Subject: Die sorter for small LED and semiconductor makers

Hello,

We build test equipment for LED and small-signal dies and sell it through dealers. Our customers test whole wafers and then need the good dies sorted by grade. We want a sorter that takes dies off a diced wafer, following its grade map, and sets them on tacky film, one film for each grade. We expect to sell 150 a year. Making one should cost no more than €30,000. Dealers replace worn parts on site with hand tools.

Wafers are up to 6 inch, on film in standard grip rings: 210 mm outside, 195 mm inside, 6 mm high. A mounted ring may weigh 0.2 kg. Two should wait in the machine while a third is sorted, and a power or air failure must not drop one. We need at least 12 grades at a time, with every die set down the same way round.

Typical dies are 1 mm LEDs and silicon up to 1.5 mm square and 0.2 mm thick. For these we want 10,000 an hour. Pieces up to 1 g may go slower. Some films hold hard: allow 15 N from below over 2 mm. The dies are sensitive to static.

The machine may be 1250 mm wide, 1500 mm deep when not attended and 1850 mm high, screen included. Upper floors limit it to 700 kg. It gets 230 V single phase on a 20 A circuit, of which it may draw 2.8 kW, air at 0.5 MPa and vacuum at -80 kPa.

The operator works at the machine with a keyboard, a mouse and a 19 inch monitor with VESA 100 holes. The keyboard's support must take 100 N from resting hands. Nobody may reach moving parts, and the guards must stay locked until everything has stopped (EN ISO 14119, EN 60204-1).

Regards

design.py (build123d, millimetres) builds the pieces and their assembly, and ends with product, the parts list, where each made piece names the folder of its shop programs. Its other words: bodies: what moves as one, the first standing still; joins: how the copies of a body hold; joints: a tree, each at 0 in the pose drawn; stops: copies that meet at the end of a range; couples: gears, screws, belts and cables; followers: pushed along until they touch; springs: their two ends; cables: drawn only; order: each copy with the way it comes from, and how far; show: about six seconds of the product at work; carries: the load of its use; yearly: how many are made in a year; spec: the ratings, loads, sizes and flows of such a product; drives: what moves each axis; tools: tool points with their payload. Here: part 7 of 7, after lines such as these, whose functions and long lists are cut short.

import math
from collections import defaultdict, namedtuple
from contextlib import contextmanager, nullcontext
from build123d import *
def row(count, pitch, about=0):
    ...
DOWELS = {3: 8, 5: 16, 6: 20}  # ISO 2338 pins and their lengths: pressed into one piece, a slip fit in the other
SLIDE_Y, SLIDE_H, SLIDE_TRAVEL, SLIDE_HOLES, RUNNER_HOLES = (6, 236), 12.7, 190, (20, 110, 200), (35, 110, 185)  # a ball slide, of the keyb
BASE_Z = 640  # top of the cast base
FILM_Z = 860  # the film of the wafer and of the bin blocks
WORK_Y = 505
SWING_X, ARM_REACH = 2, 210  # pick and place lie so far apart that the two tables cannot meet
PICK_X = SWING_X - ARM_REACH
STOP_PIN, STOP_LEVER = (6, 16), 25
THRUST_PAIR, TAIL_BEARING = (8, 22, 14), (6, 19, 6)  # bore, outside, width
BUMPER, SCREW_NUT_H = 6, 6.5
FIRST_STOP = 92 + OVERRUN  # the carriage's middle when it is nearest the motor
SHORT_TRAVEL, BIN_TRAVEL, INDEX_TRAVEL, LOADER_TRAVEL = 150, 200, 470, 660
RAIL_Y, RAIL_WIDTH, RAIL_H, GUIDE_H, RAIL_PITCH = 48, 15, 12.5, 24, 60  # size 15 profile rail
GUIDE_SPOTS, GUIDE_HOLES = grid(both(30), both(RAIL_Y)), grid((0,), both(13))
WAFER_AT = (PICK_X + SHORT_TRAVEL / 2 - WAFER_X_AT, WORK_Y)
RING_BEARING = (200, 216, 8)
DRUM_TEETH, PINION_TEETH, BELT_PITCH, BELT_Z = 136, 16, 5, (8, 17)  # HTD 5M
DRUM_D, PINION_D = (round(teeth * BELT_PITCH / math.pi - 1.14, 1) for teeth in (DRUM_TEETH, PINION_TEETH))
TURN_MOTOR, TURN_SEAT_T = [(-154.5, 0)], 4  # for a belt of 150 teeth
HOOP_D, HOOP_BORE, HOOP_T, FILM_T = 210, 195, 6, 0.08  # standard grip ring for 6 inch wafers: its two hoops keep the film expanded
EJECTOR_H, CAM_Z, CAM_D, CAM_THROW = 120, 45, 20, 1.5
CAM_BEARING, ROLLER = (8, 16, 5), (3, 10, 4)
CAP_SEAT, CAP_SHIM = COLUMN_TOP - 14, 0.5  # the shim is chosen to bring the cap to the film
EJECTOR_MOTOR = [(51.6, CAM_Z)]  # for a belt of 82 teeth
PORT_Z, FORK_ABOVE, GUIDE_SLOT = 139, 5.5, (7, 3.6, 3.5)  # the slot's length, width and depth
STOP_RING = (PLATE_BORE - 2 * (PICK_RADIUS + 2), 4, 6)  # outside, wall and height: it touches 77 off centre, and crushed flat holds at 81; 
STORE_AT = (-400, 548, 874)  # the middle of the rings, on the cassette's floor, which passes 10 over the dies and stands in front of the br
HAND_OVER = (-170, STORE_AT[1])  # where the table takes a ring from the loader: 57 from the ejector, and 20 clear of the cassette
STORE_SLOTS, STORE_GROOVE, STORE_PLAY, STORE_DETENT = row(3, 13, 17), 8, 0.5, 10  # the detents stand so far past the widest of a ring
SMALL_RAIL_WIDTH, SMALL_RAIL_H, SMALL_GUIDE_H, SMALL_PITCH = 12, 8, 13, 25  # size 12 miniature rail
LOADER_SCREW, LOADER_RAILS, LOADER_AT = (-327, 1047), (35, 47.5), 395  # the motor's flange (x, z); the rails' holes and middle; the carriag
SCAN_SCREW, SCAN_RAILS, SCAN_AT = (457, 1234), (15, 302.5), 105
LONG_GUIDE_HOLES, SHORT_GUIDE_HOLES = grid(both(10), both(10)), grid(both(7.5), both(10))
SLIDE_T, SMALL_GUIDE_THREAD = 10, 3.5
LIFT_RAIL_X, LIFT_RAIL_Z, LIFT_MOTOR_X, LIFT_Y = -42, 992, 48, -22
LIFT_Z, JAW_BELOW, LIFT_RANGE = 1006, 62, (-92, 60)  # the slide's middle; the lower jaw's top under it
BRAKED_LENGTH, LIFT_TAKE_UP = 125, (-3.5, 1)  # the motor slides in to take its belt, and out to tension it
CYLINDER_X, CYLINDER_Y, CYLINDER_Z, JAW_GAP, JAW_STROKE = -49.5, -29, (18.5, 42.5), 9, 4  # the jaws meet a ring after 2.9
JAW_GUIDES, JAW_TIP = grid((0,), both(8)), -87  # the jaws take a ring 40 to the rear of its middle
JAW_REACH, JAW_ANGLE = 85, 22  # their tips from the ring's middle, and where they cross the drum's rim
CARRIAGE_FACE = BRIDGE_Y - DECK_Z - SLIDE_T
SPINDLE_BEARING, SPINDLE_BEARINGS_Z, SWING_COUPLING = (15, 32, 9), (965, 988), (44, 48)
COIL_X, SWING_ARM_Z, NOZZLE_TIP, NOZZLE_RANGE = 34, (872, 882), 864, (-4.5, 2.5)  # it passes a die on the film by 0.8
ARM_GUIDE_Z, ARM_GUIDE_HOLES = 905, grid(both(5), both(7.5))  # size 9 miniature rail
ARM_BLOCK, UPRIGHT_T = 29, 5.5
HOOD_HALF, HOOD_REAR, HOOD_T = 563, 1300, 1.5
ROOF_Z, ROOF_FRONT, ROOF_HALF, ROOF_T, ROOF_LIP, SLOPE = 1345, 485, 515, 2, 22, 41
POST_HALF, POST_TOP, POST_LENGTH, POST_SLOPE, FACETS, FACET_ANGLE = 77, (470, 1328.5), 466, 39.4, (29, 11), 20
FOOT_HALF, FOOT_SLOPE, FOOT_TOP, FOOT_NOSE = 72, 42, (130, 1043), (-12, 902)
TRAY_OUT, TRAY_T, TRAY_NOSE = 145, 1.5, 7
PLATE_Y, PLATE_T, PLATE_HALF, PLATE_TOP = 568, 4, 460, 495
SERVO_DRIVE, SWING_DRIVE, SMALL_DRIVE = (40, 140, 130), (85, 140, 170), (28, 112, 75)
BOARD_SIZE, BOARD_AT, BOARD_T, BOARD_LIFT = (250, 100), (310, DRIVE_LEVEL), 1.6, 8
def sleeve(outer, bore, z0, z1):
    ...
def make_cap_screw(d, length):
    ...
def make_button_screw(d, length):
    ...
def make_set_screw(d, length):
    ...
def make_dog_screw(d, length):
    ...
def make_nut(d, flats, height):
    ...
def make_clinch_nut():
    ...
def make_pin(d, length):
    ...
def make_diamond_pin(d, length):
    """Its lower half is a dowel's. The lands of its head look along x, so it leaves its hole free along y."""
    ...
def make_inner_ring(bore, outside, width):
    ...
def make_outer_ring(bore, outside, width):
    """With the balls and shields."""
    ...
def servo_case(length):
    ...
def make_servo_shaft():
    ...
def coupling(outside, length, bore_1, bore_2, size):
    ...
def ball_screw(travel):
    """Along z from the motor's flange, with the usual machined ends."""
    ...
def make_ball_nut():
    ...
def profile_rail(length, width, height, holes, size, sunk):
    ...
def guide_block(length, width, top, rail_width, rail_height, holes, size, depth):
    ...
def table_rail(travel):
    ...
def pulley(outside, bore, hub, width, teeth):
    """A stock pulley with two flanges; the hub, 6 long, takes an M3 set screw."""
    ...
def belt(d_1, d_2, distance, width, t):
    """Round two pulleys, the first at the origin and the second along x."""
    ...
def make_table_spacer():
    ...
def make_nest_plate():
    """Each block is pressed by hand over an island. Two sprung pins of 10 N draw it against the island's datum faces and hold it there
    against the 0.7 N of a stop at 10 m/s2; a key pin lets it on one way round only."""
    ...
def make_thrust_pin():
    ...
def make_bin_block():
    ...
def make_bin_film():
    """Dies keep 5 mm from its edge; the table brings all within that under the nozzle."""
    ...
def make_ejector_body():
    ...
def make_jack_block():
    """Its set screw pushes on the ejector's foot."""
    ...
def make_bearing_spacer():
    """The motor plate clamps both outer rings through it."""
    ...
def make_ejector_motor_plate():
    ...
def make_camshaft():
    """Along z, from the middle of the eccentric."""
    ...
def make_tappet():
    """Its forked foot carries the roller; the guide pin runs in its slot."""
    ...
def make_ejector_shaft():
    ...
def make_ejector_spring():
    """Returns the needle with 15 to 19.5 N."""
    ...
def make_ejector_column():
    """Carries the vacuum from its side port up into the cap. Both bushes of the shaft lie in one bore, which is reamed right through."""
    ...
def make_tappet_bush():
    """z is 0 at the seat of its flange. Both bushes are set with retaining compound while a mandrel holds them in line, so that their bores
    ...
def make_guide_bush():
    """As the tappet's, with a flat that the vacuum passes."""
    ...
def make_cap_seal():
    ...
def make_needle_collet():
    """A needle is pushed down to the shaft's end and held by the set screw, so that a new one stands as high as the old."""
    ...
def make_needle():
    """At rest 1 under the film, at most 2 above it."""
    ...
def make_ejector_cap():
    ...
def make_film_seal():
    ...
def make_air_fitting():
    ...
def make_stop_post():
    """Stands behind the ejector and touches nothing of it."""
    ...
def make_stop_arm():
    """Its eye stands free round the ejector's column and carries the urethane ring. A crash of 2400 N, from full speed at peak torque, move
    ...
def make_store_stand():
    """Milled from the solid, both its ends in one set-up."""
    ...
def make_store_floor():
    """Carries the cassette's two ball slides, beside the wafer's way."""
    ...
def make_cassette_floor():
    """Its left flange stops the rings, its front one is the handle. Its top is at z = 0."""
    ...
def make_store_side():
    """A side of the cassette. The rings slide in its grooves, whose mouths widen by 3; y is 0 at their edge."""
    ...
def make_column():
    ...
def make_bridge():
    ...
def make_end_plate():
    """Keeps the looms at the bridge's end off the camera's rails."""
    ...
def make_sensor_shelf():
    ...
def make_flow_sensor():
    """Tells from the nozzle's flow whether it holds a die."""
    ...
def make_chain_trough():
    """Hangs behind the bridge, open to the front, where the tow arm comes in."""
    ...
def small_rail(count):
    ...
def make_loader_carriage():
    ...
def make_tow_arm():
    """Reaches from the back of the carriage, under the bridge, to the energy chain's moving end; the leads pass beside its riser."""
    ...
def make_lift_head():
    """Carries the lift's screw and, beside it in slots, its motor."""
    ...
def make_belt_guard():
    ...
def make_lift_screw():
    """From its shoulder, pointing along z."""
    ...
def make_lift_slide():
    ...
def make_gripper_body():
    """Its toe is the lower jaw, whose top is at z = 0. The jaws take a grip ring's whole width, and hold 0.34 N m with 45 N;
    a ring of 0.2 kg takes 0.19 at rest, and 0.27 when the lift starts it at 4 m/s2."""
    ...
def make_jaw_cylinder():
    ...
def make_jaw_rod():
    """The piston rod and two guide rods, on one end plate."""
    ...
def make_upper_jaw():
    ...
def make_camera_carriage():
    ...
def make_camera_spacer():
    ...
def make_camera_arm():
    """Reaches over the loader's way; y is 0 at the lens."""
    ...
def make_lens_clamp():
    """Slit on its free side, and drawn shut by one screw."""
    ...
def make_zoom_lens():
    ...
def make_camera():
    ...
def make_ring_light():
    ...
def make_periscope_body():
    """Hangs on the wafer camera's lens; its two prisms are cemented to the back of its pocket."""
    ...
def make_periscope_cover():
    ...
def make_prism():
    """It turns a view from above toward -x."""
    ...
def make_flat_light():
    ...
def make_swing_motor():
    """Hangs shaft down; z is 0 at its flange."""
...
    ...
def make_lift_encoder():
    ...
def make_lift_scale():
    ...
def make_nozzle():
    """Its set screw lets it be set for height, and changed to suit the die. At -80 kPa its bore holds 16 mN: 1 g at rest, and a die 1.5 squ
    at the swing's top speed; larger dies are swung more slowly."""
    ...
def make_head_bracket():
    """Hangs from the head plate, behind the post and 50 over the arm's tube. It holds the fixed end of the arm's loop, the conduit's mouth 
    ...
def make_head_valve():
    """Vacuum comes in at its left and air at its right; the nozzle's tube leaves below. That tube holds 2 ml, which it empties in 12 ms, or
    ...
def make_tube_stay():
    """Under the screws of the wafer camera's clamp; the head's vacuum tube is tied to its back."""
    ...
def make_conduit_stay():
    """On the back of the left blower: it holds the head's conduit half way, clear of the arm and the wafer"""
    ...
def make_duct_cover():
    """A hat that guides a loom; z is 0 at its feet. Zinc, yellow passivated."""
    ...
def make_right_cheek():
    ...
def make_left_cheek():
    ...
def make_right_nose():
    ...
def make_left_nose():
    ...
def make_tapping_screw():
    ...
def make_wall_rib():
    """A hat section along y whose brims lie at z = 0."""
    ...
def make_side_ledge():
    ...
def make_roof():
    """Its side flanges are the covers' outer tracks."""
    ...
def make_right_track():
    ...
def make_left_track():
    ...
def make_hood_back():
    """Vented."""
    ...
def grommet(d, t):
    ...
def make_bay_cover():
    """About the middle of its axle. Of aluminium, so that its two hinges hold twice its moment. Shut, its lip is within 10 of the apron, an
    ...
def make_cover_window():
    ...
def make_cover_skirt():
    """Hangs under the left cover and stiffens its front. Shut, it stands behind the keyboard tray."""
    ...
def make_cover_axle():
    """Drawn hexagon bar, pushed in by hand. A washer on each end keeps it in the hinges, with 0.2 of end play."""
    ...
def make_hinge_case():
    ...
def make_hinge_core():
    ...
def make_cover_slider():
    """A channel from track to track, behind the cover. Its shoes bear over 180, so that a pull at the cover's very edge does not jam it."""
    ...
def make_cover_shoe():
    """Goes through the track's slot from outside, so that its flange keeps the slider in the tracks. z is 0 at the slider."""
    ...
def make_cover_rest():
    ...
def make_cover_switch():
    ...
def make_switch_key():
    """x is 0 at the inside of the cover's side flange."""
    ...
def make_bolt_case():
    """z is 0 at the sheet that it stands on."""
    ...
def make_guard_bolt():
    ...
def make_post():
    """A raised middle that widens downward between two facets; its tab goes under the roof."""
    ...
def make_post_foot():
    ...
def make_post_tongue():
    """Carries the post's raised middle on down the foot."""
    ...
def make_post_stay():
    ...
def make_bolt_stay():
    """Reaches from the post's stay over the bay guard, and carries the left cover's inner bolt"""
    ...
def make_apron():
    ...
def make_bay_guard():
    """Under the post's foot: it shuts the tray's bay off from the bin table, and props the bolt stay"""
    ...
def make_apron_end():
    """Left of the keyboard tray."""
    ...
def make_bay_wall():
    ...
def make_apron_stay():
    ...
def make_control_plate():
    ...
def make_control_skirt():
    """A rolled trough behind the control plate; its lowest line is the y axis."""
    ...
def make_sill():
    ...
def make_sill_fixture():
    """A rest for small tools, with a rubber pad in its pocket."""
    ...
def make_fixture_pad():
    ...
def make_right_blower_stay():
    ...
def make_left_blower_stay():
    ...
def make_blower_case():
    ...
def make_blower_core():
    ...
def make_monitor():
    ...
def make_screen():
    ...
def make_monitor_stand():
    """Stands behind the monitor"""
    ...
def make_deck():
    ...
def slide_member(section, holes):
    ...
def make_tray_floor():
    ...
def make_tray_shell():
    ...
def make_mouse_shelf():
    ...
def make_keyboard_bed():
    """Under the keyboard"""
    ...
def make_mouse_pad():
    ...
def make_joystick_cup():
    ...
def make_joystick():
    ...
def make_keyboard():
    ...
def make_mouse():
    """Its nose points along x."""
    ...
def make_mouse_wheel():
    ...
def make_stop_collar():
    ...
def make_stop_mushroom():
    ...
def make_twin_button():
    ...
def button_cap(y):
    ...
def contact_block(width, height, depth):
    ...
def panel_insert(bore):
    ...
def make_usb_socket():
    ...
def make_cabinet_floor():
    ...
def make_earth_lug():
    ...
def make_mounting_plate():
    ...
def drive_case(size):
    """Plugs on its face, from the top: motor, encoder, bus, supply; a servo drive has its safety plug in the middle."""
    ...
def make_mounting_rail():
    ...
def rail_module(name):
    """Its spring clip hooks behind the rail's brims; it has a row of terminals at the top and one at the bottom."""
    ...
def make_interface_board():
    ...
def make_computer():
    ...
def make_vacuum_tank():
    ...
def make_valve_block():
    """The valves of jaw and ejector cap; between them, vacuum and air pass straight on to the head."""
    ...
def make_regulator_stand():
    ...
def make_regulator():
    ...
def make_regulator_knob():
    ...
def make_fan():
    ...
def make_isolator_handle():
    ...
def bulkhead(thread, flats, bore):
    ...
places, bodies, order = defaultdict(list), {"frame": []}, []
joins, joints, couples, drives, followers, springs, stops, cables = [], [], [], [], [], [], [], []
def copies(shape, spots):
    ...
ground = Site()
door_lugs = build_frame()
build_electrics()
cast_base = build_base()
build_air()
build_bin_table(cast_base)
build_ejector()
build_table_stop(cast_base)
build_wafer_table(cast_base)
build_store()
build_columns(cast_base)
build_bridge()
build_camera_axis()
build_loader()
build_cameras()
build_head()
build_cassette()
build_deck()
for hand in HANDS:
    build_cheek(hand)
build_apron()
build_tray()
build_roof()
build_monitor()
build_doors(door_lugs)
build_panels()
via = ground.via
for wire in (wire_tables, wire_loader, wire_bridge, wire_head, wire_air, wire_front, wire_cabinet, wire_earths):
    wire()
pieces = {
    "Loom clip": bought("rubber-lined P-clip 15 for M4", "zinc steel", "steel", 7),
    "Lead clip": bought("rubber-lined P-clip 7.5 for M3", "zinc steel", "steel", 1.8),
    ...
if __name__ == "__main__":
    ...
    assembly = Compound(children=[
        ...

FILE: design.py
        *copies(make_table_spacer(), places["Table spacer"]),  # Table spacer
        *copies(make_nest_plate(), places["Nest plate"]),  # Nest plate
        *copies(make_thrust_pin(), places["Thrust pin"]),  # Thrust pin
        *copies(make_bin_block(), places["Bin block"]),  # Bin block
        *copies(make_bin_film(), places["Bin film"]),  # Bin film
        *copies(make_ejector_body(), places["Ejector body"]),  # Ejector body
        *copies(make_jack_block(), places["Jack block"]),  # Jack block
        *copies(make_bearing_spacer(), places["Bearing spacer"]),  # Bearing spacer
        *copies(make_ejector_motor_plate(), places["Ejector motor plate"]),  # Ejector motor plate
        *copies(make_camshaft(), places["Camshaft"]),  # Camshaft
        *copies(make_tappet(), places["Tappet"]),  # Tappet
        *copies(make_ejector_shaft(), places["Ejector shaft"]),  # Ejector shaft
        *copies(make_ejector_spring(), places["Ejector spring"]),  # Ejector spring
        *copies(make_ejector_column(), places["Ejector column"]),  # Ejector column
        *copies(make_tappet_bush(), places["Tappet bush"]),  # Tappet bush
        *copies(make_guide_bush(), places["Guide bush"]),  # Guide bush
        *copies(sleeve(22, 16.05, 0, CAP_SHIM), places["Cap shim"]),  # Cap shim
        *copies(make_cap_seal(), places["Cap seal"]),  # Cap seal
        *copies(make_needle_collet(), places["Needle collet"]),  # Needle collet
        *copies(make_needle(), places["Needle"]),  # Needle
        *copies(make_ejector_cap(), places["Ejector cap"]),  # Ejector cap
        *copies(make_film_seal(), places["Film seal"]),  # Film seal
        *copies(make_air_fitting(), places["Air fitting"]),  # Air fitting
        *copies(make_stop_post(), places["Stop post"]),  # Stop post
        *copies(make_stop_arm(), places["Stop arm"]),  # Stop arm
        *copies(sleeve(STOP_RING[0], STOP_RING[0] - 2 * STOP_RING[1], 0, STOP_RING[2]), places["Stop ring"]),  # Stop ring
        *copies(make_store_stand(), places["Store stand"]),  # Store stand
        *copies(make_store_floor(), places["Store floor"]),  # Store floor
        *copies(make_cassette_floor(), places["Cassette floor"]),  # Cassette floor
        *copies(make_store_side(), places["Store side"]),  # Store side
        *copies(make_column(), places["Column"]),  # Column
        *copies(make_bridge(), places["Bridge"]),  # Bridge
        *copies(make_end_plate(), places["End plate"]),  # End plate
        *copies(make_sensor_shelf(), places["Sensor shelf"]),  # Sensor shelf
        *copies(make_flow_sensor(), places["Flow sensor"]),  # Flow sensor
        *copies(make_chain_trough(), places["Chain trough"]),  # Chain trough
        *copies(make_loader_carriage(), places["Loader carriage"]),  # Loader carriage
        *copies(make_tow_arm(), places["Tow arm"]),  # Tow arm
        *copies(make_lift_head(), places["Lift head"]),  # Lift head
        *copies(make_belt_guard(), places["Belt guard"]),  # Belt guard
        *copies(make_lift_screw(), places["Lift screw"]),  # Lift screw
        *copies(make_lift_slide(), places["Lift slide"]),  # Lift slide
        *copies(make_gripper_body(), places["Gripper body"]),  # Gripper body
        *copies(make_jaw_cylinder(), places["Jaw cylinder"]),  # Jaw cylinder
        *copies(make_jaw_rod(), places["Jaw rod"]),  # Jaw rod
        *copies(make_upper_jaw(), places["Upper jaw"]),  # Upper jaw
        *copies(make_camera_carriage(), places["Camera carriage"]),  # Camera carriage
        *copies(make_camera_spacer(), places["Camera spacer"]),  # Camera spacer
        *copies(make_camera_arm(), places["Camera arm"]),  # Camera arm
        *copies(make_lens_clamp(), places["Lens clamp"]),  # Lens clamp
        *copies(make_zoom_lens(), places["Zoom lens"]),  # Zoom lens
        *copies(make_camera(), places["Camera"]),  # Camera
        *copies(make_ring_light(), places["Ring light"]),  # Ring light
        *copies(make_periscope_body(), places["Periscope body"]),  # Periscope body
        *copies(make_periscope_cover(), places["Periscope cover"]),  # Periscope cover
        *copies(make_prism(), places["Prism"]),  # Prism
        *copies(make_flat_light(), places["Flat light"]),  # Flat light
        *copies(make_swing_motor(), places["Swing motor"]),  # Swing motor
        *copies(make_swing_shaft(), places["Swing shaft"]),  # Swing shaft
        *copies(make_head_plate(), places["Head plate"]),  # Head plate
        *copies(make_head_cheek(), places["Head cheek"]),  # Head cheek
        *copies(make_swing_buffer(), places["Swing buffer"]),  # Swing buffer
        *copies(make_spindle_housing(), places["Spindle housing"]),  # Spindle housing
        *copies(make_spindle(), places["Spindle"]),  # Spindle
        *copies(make_swing_hub(), places["Swing hub"]),  # Swing hub
        *copies(make_swing_arm(), places["Swing arm"]),  # Swing arm
        *copies(make_spring_anchor(), places["Spring anchor"]),  # Spring anchor
        *copies(make_arm_spring(), places["Arm spring"]),  # Arm spring
        *copies(make_coil_magnet(), places["Coil magnet"]),  # Coil magnet
        *copies(make_voice_coil(), places["Voice coil"]),  # Voice coil
        *copies(make_lift_encoder(), places["Lift encoder"]),  # Lift encoder
        *copies(make_lift_scale(), places["Lift scale"]),  # Lift scale
        *copies(make_nozzle(), places["Nozzle"]),  # Nozzle
        *copies(make_head_bracket(), places["Head bracket"]),  # Head bracket
        *copies(make_head_valve(), places["Head valve"]),  # Head valve
        *copies(make_conduit_stay(), places["Conduit stay"]),  # Conduit stay
        *copies(make_tube_stay(), places["Tube stay"]),  # Tube stay
        *copies(make_duct_cover(), places["Duct cover"]),  # Duct cover
        *copies(make_right_cheek(), places["Right cheek"]),  # Right cheek
        *copies(make_left_cheek(), places["Left cheek"]),  # Left cheek
        *copies(make_right_nose(), places["Right nose"]),  # Right nose
        *copies(make_left_nose(), places["Left nose"]),  # Left nose
        *copies(make_tapping_screw(), places["Tapping screw"]),  # Tapping screw
        *copies(make_wall_rib(), places["Wall rib"]),  # Wall rib
        *copies(make_side_ledge(), places["Side ledge"]),  # Side ledge
        *copies(make_roof(), places["Roof"]),  # Roof
        *copies(make_right_track(), places["Right track"]),  # Right track
        *copies(make_left_track(), places["Left track"]),  # Left track
        *copies(make_hood_back(), places["Hood back"]),  # Hood back
        *copies(make_bay_cover(), places["Bay cover"]),  # Bay cover
        *copies(make_cover_window(), places["Cover window"]),  # Cover window
        *copies(make_cover_skirt(), places["Cover skirt"]),  # Cover skirt
        *copies(make_cover_axle(), places["Cover axle"]),  # Cover axle
        *copies(sleeve(12, 4.3, 0, 1), places["Axle washer"]),  # Axle washer

        *copies(make_hinge_case(), places["Hinge case"]),  # Hinge case
        *copies(make_hinge_core(), places["Hinge core"]),  # Hinge core
        *copies(make_cover_slider(), places["Cover slider"]),  # Cover slider
        *copies(make_cover_shoe(), places["Cover shoe"]),  # Cover shoe
        *copies(make_cover_rest(), places["Cover rest"]),  # Cover rest
        *copies(make_cover_switch(), places["Cover switch"]),  # Cover switch
        *copies(make_switch_key(), places["Switch key"]),  # Switch key
        *copies(make_bolt_case(), places["Bolt case"]),  # Bolt case
        *copies(make_guard_bolt(), places["Guard bolt"]),  # Guard bolt
        *copies(make_post(), places["Post"]),  # Post
        *copies(make_post_foot(), places["Post foot"]),  # Post foot
        *copies(make_post_tongue(), places["Post tongue"]),  # Post tongue
        *copies(make_post_stay(), places["Post stay"]),  # Post stay
        *copies(make_bolt_stay(), places["Bolt stay"]),  # Bolt stay
        *copies(make_apron(), places["Apron"]),  # Apron
        *copies(make_bay_guard(), places["Bay guard"]),  # Bay guard
        *copies(make_apron_end(), places["Apron end"]),  # Apron end
        *copies(make_bay_wall(), places["Bay wall"]),  # Bay wall
        *copies(make_apron_stay(), places["Apron stay"]),  # Apron stay
        *copies(make_control_plate(), places["Control plate"]),  # Control plate
        *copies(make_control_skirt(), places["Control skirt"]),  # Control skirt
        *copies(make_sill(), places["Sill"]),  # Sill
        *copies(make_sill_fixture(), places["Sill fixture"]),  # Sill fixture
        *copies(make_fixture_pad(), places["Fixture pad"]),  # Fixture pad
        *copies(make_right_blower_stay(), places["Right blower stay"]),  # Right blower stay
        *copies(make_left_blower_stay(), places["Left blower stay"]),  # Left blower stay
        *copies(make_blower_case(), places["Blower case"]),  # Blower case
        *copies(make_blower_core(), places["Blower core"]),  # Blower core
        *copies(make_monitor(), places["Monitor"]),  # Monitor
        *copies(make_screen(), places["Screen"]),  # Screen
        *copies(make_monitor_stand(), places["Monitor stand"]),  # Monitor stand
        *copies(make_deck(), places["Deck"]),  # Deck
        *copies(make_tray_floor(), places["Tray floor"]),  # Tray floor
        *copies(make_tray_shell(), places["Tray shell"]),  # Tray shell
        *copies(make_mouse_shelf(), places["Mouse shelf"]),  # Mouse shelf
        *copies(make_keyboard_bed(), places["Keyboard bed"]),  # Keyboard bed
        *copies(make_mouse_pad(), places["Mouse pad"]),  # Mouse pad
        *copies(make_joystick_cup(), places["Joystick cup"]),  # Joystick cup
        *copies(make_joystick(), places["Joystick"]),  # Joystick
        *copies(make_keyboard(), places["Keyboard"]),  # Keyboard
        *copies(make_mouse(), places["Mouse"]),  # Mouse
        *copies(make_mouse_wheel(), places["Mouse wheel"]),  # Mouse wheel
        *copies(make_stop_collar(), places["Stop collar"]),  # Stop collar
        *copies(make_stop_mushroom(), places["Stop mushroom"]),  # Stop mushroom
        *copies(make_twin_button(), places["Twin button"]),  # Twin button
        *copies(make_usb_socket(), places["USB socket"]),  # USB socket
        *copies(make_cabinet_floor(), places["Cabinet floor"]),  # Cabinet floor
        *copies(make_earth_lug(), places["Earth lug"]),  # Earth lug
        *copies(make_mounting_plate(), places["Mounting plate"]),  # Mounting plate
        *copies(make_mounting_rail(), places["Mounting rail"]),  # Mounting rail
        *copies(make_interface_board(), places["Interface board"]),  # Interface board
        *copies(make_computer(), places["Computer"]),  # Computer
        *copies(make_vacuum_tank(), places["Vacuum tank"]),  # Vacuum tank
        *copies(make_valve_block(), places["Valve block"]),  # Valve block
        *copies(make_regulator_stand(), places["Regulator stand"]),  # Regulator stand
        *copies(make_regulator(), places["Regulator"]),  # Regulator
        *copies(make_regulator_knob(), places["Regulator knob"]),  # Regulator knob
        *copies(make_fan(), places["Fan"]),  # Fan
        *copies(make_isolator_handle(), places["Isolator handle"]),  # Isolator handle
        *copies(make_clinch_nut(), places["Clinch nut M4"]),  # Clinch nut M4
        *copies(make_pin(4, 10), places["Clinch stud M4x10"]),  # Clinch stud M4x10
        *copies(make_nut(4, 7, 3.2), places["Nut M4"]),  # Nut M4
        *copies(make_nut(16, 24, 14.8), places["Nut M16"]),  # Nut M16
        *copies(make_nut(8, 13, 4), places["Thin nut M8"]),  # Thin nut M8
        *copies(make_nut(8, 13, 4), places["Pivot lock nut"]),  # Pivot lock nut
        *copies(sleeve(12, 6.4, 0, 1.6), places["Door washer"]),  # Door washer
        *copies(sleeve(10, 5.3, 0, 1), places["Washer M5"]),  # Washer M5
        *copies(make_pin(*STOP_PIN), places["Door stop"]),  # Door stop
        *copies(make_nut(19, 23, 4), places["Lock nut"]),  # Lock nut
        *copies(ball_screw(SHORT_TRAVEL), places["Short screw"]),  # Short screw
        *copies(make_ball_nut(), places["Short nut"]),  # Short nut
        *copies(ball_screw(BIN_TRAVEL), places["Bin screw"]),  # Bin screw
        *copies(make_ball_nut(), places["Bin nut"]),  # Bin nut
        *copies(ball_screw(INDEX_TRAVEL), places["Index screw"]),  # Index screw
        *copies(make_ball_nut(), places["Index nut"]),  # Index nut
        *copies(ball_screw(LOADER_TRAVEL), places["Loader screw"]),  # Loader screw
        *copies(make_ball_nut(), places["Loader nut"]),  # Loader nut
        *copies(make_outer_ring(*THRUST_PAIR), places["Thrust outer ring"]),  # Thrust outer ring
        *copies(make_inner_ring(*THRUST_PAIR), places["Thrust inner ring"]),  # Thrust inner ring
        *copies(make_nut(8, 14, SCREW_NUT_H), places["Screw lock nut"]),  # Screw lock nut
        *copies(make_outer_ring(*TAIL_BEARING), places["Outer ring 626"]),  # Outer ring 626
        *copies(make_inner_ring(*TAIL_BEARING), places["Inner ring 626"]),  # Inner ring 626
        *copies(sleeve(26, 20, 0, BUMPER), places["Bumper"]),  # Bumper
        *copies(table_rail(SHORT_TRAVEL), places["Stage rail"]),  # Stage rail
        *copies(table_rail(BIN_TRAVEL), places["Bin rail"]),  # Bin rail
        *copies(table_rail(INDEX_TRAVEL), places["Index rail"]),  # Index rail
        *copies(guide_block(40, 34, GUIDE_H, 15, RAIL_H, GUIDE_HOLES, 4, 6), places["Guide block 15"]),  # Guide block 15
        *copies(pulley(PINION_D, 5, 18, 9, PINION_TEETH), places["Turn pulley"]),  # Turn pulley
        *copies(belt(DRUM_D, PINION_D, -TURN_MOTOR[0][0], 9, 1.7), places["Turn belt"]),  # Turn belt
        *copies(pulley(12.2, 5, 15, 6, 20), places["Motor pulley"]),  # Motor pulley
        *copies(pulley(24.9, 8, 18, 6, 40), places["Cam pulley"]),  # Cam pulley
        *copies(belt(24.9, 12.2, EJECTOR_MOTOR[0][0], 6, 0.8), places["Ejector belt"]),  # Ejector belt
        *copies(sleeve(RING_BEARING[1], 208.1, 0, RING_BEARING[2]), places["Ring bearing outer"]),  # Ring bearing outer
        *copies(sleeve(208, RING_BEARING[0], 0, RING_BEARING[2]), places["Ring bearing inner"]),  # Ring bearing inner
        *copies(make_outer_ring(*CAM_BEARING), places["Outer ring 688"]),  # Outer ring 688
        *copies(make_inner_ring(*CAM_BEARING), places["Inner ring 688"]),  # Inner ring 688
        *copies(make_outer_ring(*ROLLER), places["Outer ring 623"]),  # Outer ring 623
        *copies(make_inner_ring(*ROLLER), places["Inner ring 623"]),  # Inner ring 623
        *copies(make_pin(3, 10), places["Roller pin"]),  # Roller pin
        *copies(make_pin(3, DOWELS[3]), places["Dowel 3x8"]),  # Dowel 3x8
        *copies(make_pin(5, DOWELS[5]), places["Dowel 5x16"]),  # Dowel 5x16
        *copies(make_pin(6, DOWELS[6]), places["Dowel 6x20"]),  # Dowel 6x20
        *copies(make_diamond_pin(6, DOWELS[6]), places["Diamond pin"]),  # Diamond pin
        *copies(make_diamond_pin(5, DOWELS[5]), places["Small diamond pin"]),  # Small diamond pin
        *copies(make_pin(3.5, 20), places["Guide pin"]),  # Guide pin
        *copies(small_rail(LOADER_RAILS[0]), places["Loader rail"]),  # Loader rail
        *copies(small_rail(SCAN_RAILS[0]), places["Camera rail"]),  # Camera rail
        *copies(small_rail(8), places["Lift rail"]),  # Lift rail
        *copies(guide_block(45, 27, SMALL_GUIDE_H, 12, SMALL_RAIL_H, LONG_GUIDE_HOLES, 3, SMALL_GUIDE_THREAD), places["Long block 12"]),  # Long block 12
        *copies(guide_block(34, 27, SMALL_GUIDE_H, 12, SMALL_RAIL_H, SHORT_GUIDE_HOLES, 3, SMALL_GUIDE_THREAD), places["Short block 12"]),  # Short block 12
        *copies(sleeve(15, 5.3, 0, 1.2), places["Stop washer"]),  # Stop washer
        *copies(make_ball_nut(), places["Lift nut"]),  # Lift nut
        *copies(servo_case(BRAKED_LENGTH), places["Braked motor"]),  # Braked motor
        *copies(make_servo_shaft(), places["Braked shaft"]),  # Braked shaft
        *copies(pulley(22.2, 6, 16, 9, 24), places["Screw pulley"]),  # Screw pulley
        *copies(pulley(22.2, 8, 18, 9, 24), places["Lift pulley"]),  # Lift pulley
        *copies(belt(22.2, 22.2, LIFT_MOTOR_X, 9, 1.3), places["Lift belt"]),  # Lift belt
        *copies(sleeve(39, 34, 1166, 1178), places["Focus ring"]),  # Focus ring
        *copies(coupling(*SWING_COUPLING, 14, 22, 4), places["Swing coupling"]),  # Swing coupling
        *copies(make_outer_ring(*SPINDLE_BEARING), places["Spindle outer ring"]),  # Spindle outer ring
        *copies(make_inner_ring(*SPINDLE_BEARING), places["Spindle inner ring"]),  # Spindle inner ring
        *copies(make_nut(15, 20, 6), places["Spindle nut"]),  # Spindle nut
        *copies(profile_rail(52, 9, 6.5, row(3, 20), 3, 3.5), places["Arm rail"]),  # Arm rail
        *copies(guide_block(ARM_BLOCK, 20, 10, 9, 6.5, ARM_GUIDE_HOLES, 3, 3), places["Arm block"]),  # Arm block
        *copies(grommet(30, ROOF_T), places["Grommet"]),  # Grommet
        *copies(grommet(20, TRAY_T), places["Tray grommet"]),  # Tray grommet
        *copies(sleeve(9, 4.3, 0, POST_HALF - HOOD_T - FOOT_HALF), places["Post spacer"]),  # Post spacer
        *copies(slide_member([(17.5, 0), (17.5, 11.2), (12.05, 11.2), (12.05, 8.5), (10.55, 7), (12.05, 5.5), (12.05, 1.5)], SLIDE_HOLES), places["Slide track"]),  # Slide track
        *copies(slide_member([(12, SLIDE_H), (12, 8.5), (10.5, 7), (12, 5.5), (12, 4.5), (9, 4.5), (9, SLIDE_H - 1.5)], RUNNER_HOLES), places["Slide runner"]),  # Slide runner
        *copies(make_nut(16, 19, 4), places["Panel nut M16"]),  # Panel nut M16
        *copies(button_cap(16), places["Start cap"]),  # Start cap
        *copies(button_cap(-16), places["Stop cap"]),  # Stop cap
        *copies(contact_block(30, 30, 45), places["Contact block"]),  # Contact block
        *copies(panel_insert(0), places["Power lamp"]),  # Power lamp
        *copies(panel_insert(4), places["Strap socket"]),  # Strap socket
        *copies(make_pin(4, 10), places["Earth stud"]),  # Earth stud
        *copies(sleeve(8, 4.3, 0, 0.5), places["Toothed washer"]),  # Toothed washer
        *copies(drive_case(SERVO_DRIVE), places["Servo drive"]),  # Servo drive
        *copies(drive_case(SWING_DRIVE), places["Swing drive"]),  # Swing drive
        *copies(drive_case(SMALL_DRIVE), places["Stepper drive"]),  # Stepper drive
        *copies(drive_case(SMALL_DRIVE), places["Coil amplifier"]),  # Coil amplifier
        *copies(rail_module("Mains terminals"), places["Mains terminals"]),  # Mains terminals
        *copies(rail_module("Breaker"), places["Breaker"]),  # Breaker
        *copies(rail_module("Mains filter"), places["Mains filter"]),  # Mains filter
        *copies(rail_module("Contactor"), places["Contactor"]),  # Contactor
        *copies(rail_module("Branch breakers"), places["Branch breakers"]),  # Branch breakers
        *copies(rail_module("Safety relay"), places["Safety relay"]),  # Safety relay
        *copies(rail_module("Power supply"), places["Power supply"]),  # Power supply
        *copies(rail_module("Rail terminals"), places["Rail terminals"]),  # Rail terminals
        *copies(sleeve(4.2, 3, 0, PLATE_T + BOARD_LIFT), places["Standoff"]),  # Standoff
        *copies(contact_block(46, 46, 55), places["Isolator"]),  # Isolator
        *copies(make_nut(22, 27, 6), places["Panel nut M22"]),  # Panel nut M22
        *copies(bulkhead(22, 27, 10.2), places["Cable gland"]),  # Cable gland
        *copies(bulkhead(16, 19, 8.2), places["Air inlet"]),  # Air inlet
        *copies(make_button_screw(3, 6), places["Button screw M3x6"]),  # Button screw M3x6
        *copies(make_button_screw(3, 8), places["Button screw M3x8"]),  # Button screw M3x8
        *copies(make_button_screw(4, 6), places["Button screw M4x6"]),  # Button screw M4x6
        *copies(make_button_screw(4, 8), places["Button screw M4x8"]),  # Button screw M4x8
        *copies(make_button_screw(4, 10), places["Button screw M4x10"]),  # Button screw M4x10
        *copies(make_button_screw(4, 12), places["Button screw M4x12"]),  # Button screw M4x12
        *copies(make_button_screw(5, 8), places["Button screw M5x8"]),  # Button screw M5x8
        *copies(make_button_screw(5, 10), places["Button screw M5x10"]),  # Button screw M5x10
        *copies(make_button_screw(5, 12), places["Button screw M5x12"]),  # Button screw M5x12
        *copies(make_button_screw(5, 14), places["Button screw M5x14"]),  # Button screw M5x14
        *copies(make_cap_screw(2.5, 8), places["Cap screw M2.5x8"]),  # Cap screw M2.5x8
        *copies(make_cap_screw(2.5, 10), places["Cap screw M2.5x10"]),  # Cap screw M2.5x10
        *copies(make_cap_screw(3, 8), places["Cap screw M3x8"]),  # Cap screw M3x8
        *copies(make_cap_screw(3, 10), places["Cap screw M3x10"]),  # Cap screw M3x10
        *copies(make_cap_screw(3, 12), places["Cap screw M3x12"]),  # Cap screw M3x12
        *copies(make_cap_screw(3, 16), places["Cap screw M3x16"]),  # Cap screw M3x16
        *copies(make_cap_screw(3, 20), places["Cap screw M3x20"]),  # Cap screw M3x20
        *copies(make_cap_screw(3, 25), places["Cap screw M3x25"]),  # Cap screw M3x25
        *copies(make_cap_screw(4, 10), places["Cap screw M4x10"]),  # Cap screw M4x10
        *copies(make_cap_screw(4, 12), places["Cap screw M4x12"]),  # Cap screw M4x12
        *copies(make_cap_screw(4, 14), places["Cap screw M4x14"]),  # Cap screw M4x14
        *copies(make_cap_screw(4, 16), places["Cap screw M4x16"]),  # Cap screw M4x16
        *copies(make_cap_screw(4, 20), places["Cap screw M4x20"]),  # Cap screw M4x20
        *copies(make_cap_screw(4, 35), places["Cap screw M4x35"]),  # Cap screw M4x35
        *copies(make_cap_screw(4, 40), places["Cap screw M4x40"]),  # Cap screw M4x40
        *copies(make_cap_screw(5, 12), places["Cap screw M5x12"]),  # Cap screw M5x12
        *copies(make_cap_screw(5, 14), places["Cap screw M5x14"]),  # Cap screw M5x14
        *copies(make_cap_screw(5, 18), places["Cap screw M5x18"]),  # Cap screw M5x18
        *copies(make_cap_screw(5, 20), places["Cap screw M5x20"]),  # Cap screw M5x20
        *copies(make_cap_screw(5, 25), places["Cap screw M5x25"]),  # Cap screw M5x25
        *copies(make_cap_screw(5, 40), places["Cap screw M5x40"]),  # Cap screw M5x40
        *copies(make_cap_screw(5, 55), places["Cap screw M5x55"]),  # Cap screw M5x55
        *copies(make_cap_screw(5, 90), places["Cap screw M5x90"]),  # Cap screw M5x90
        *copies(make_cap_screw(6, 12), places["Cap screw M6x12"]),  # Cap screw M6x12
        *copies(make_cap_screw(6, 35), places["Cap screw M6x35"]),  # Cap screw M6x35
        *copies(make_cap_screw(8, 25), places["Cap screw M8x25"]),  # Cap screw M8x25
        *copies(make_cap_screw(8, 30), places["Cap screw M8x30"]),  # Cap screw M8x30
        *copies(make_cap_screw(8, 70), places["Cap screw M8x70"]),  # Cap screw M8x70
        *copies(make_cap_screw(10, 170), places["Cap screw M10x170"]),  # Cap screw M10x170
        *copies(make_set_screw(3, 4), places["Set screw M3x4"]),  # Set screw M3x4
        *copies(make_dog_screw(2, 3), places["Set screw M2x3"]),  # Set screw M2x3
        *copies(make_set_screw(4, 8), places["Set screw M4x8"]),  # Set screw M4x8
        *copies(make_set_screw(4, 16), places["Set screw M4x16"]),  # Set screw M4x16
    ])


def takes_ring(x, z, **meanwhile):
    """The jaws go round the ring whose middle is at x and whose underside is at z, close, and let go."""
    at, level = x + JAW_REACH - JAW_TIP - LOADER_SCREW[0] - FIRST_STOP - LOADER_AT, z + JAW_BELOW - LIFT_Z
    moves = ({"traverse": at + 60, **meanwhile}, {"lift": level - 0.5}, {"traverse": at}, {"lift": level, "jaw": 2.9}, {"lift": level - 0.5, "jaw": 0}, {"traverse": at + 60}, {"lift": 0})
    return [{"move": move, "seconds": seconds} for move, seconds in zip(moves, (0.6, 0.35, 0.2, 0.1, 0.1, 0.2, 0.35))]


def picks():
    """The nozzle lands on the die, the needle lifts it 0.5 off the film, and the nozzle takes it away."""
    return [{"move": move, "seconds": 0.15} for move in ({"nozzle": -3.6}, {"ejector": 93, "nozzle": -3.1}, {"ejector": 0, "nozzle": 2})]


def sets_down():
    return [{"move": {"nozzle": level}, "seconds": 0.15} for level in (-3.7, 2)]


product = {
    "name": "Semiconductor die sorter",
    "yearly": 150,
    "pieces": pieces, "bodies": bodies, "joins": joins, "joints": joints, "couples": couples, "followers": followers, "springs": springs, "stops": stops,
    "drives": drives, "cables": cables, "order": order,
    "tools": [{"on": "Nozzle-1", "at": [SWING_X, WORK_Y - ARM_REACH, NOZZLE_TIP], "payload_kg": 0.001},
              {"on": "Gripper body-1", "at": [LOADER_SCREW[0] + FIRST_STOP + LOADER_AT + JAW_TIP + 8, CARRIAGE_FACE + CYLINDER_Y, LIFT_Z - JAW_BELOW], "payload_kg": 0.2}],
    "carries": [{"on": ["Tray shell-1"], "newtons": 100}],  # two hands at rest on the keyboard
    "show": [
        *takes_ring(STORE_AT[0], STORE_AT[2] + STORE_SLOTS[-1], **{"wafer x": WAFER_AT[0] - HAND_OVER[0], "wafer y": WORK_Y - HAND_OVER[1]}),
        *takes_ring(HAND_OVER[0], FILM_Z - HOOP_T),
        {"move": {"swing": -90, "wafer x": 108, "wafer y": 30, "wafer turn": 8, "bin x": 40, "bin y": -92, "camera": -22}, "seconds": 0.7},
        *picks(),
        {"move": {"swing": 90, "wafer x": 28}, "seconds": 0.4},
        *sets_down(),
        {"move": {"swing": -90, "bin y": 91, "bin x": -70, "wafer y": -30}, "seconds": 0.8},
        *picks(),
        {"move": {"swing": 90}, "seconds": 0.3},
        *sets_down(),
        {"move": {"swing": 0, "nozzle": 0, "traverse": 0, "camera": 0, "bin y": 0, "bin x": 0, "wafer x": 0, "wafer y": 0, "wafer turn": 0}, "seconds": 0.7}],
    "spec": {"grams": 600000,
             "volts": 230, "watts": 2800, "mates": [["Monitor stand-1", "VESA 100"]],
             "work": [{"drive": "ejector", "by": "motor", "out": "needle", "travel": 2 * CAM_THROW, "newtons": 15, "rated": 600}],
             "flows": [{"of": "air", "bar": 0.8, "in": [PICK_X + 2.5, WORK_Y, FILM_Z - 0.8], "out": [PICK_X, WORK_Y + 20, BASE_Z + PORT_Z], "bore": 1}]},
}
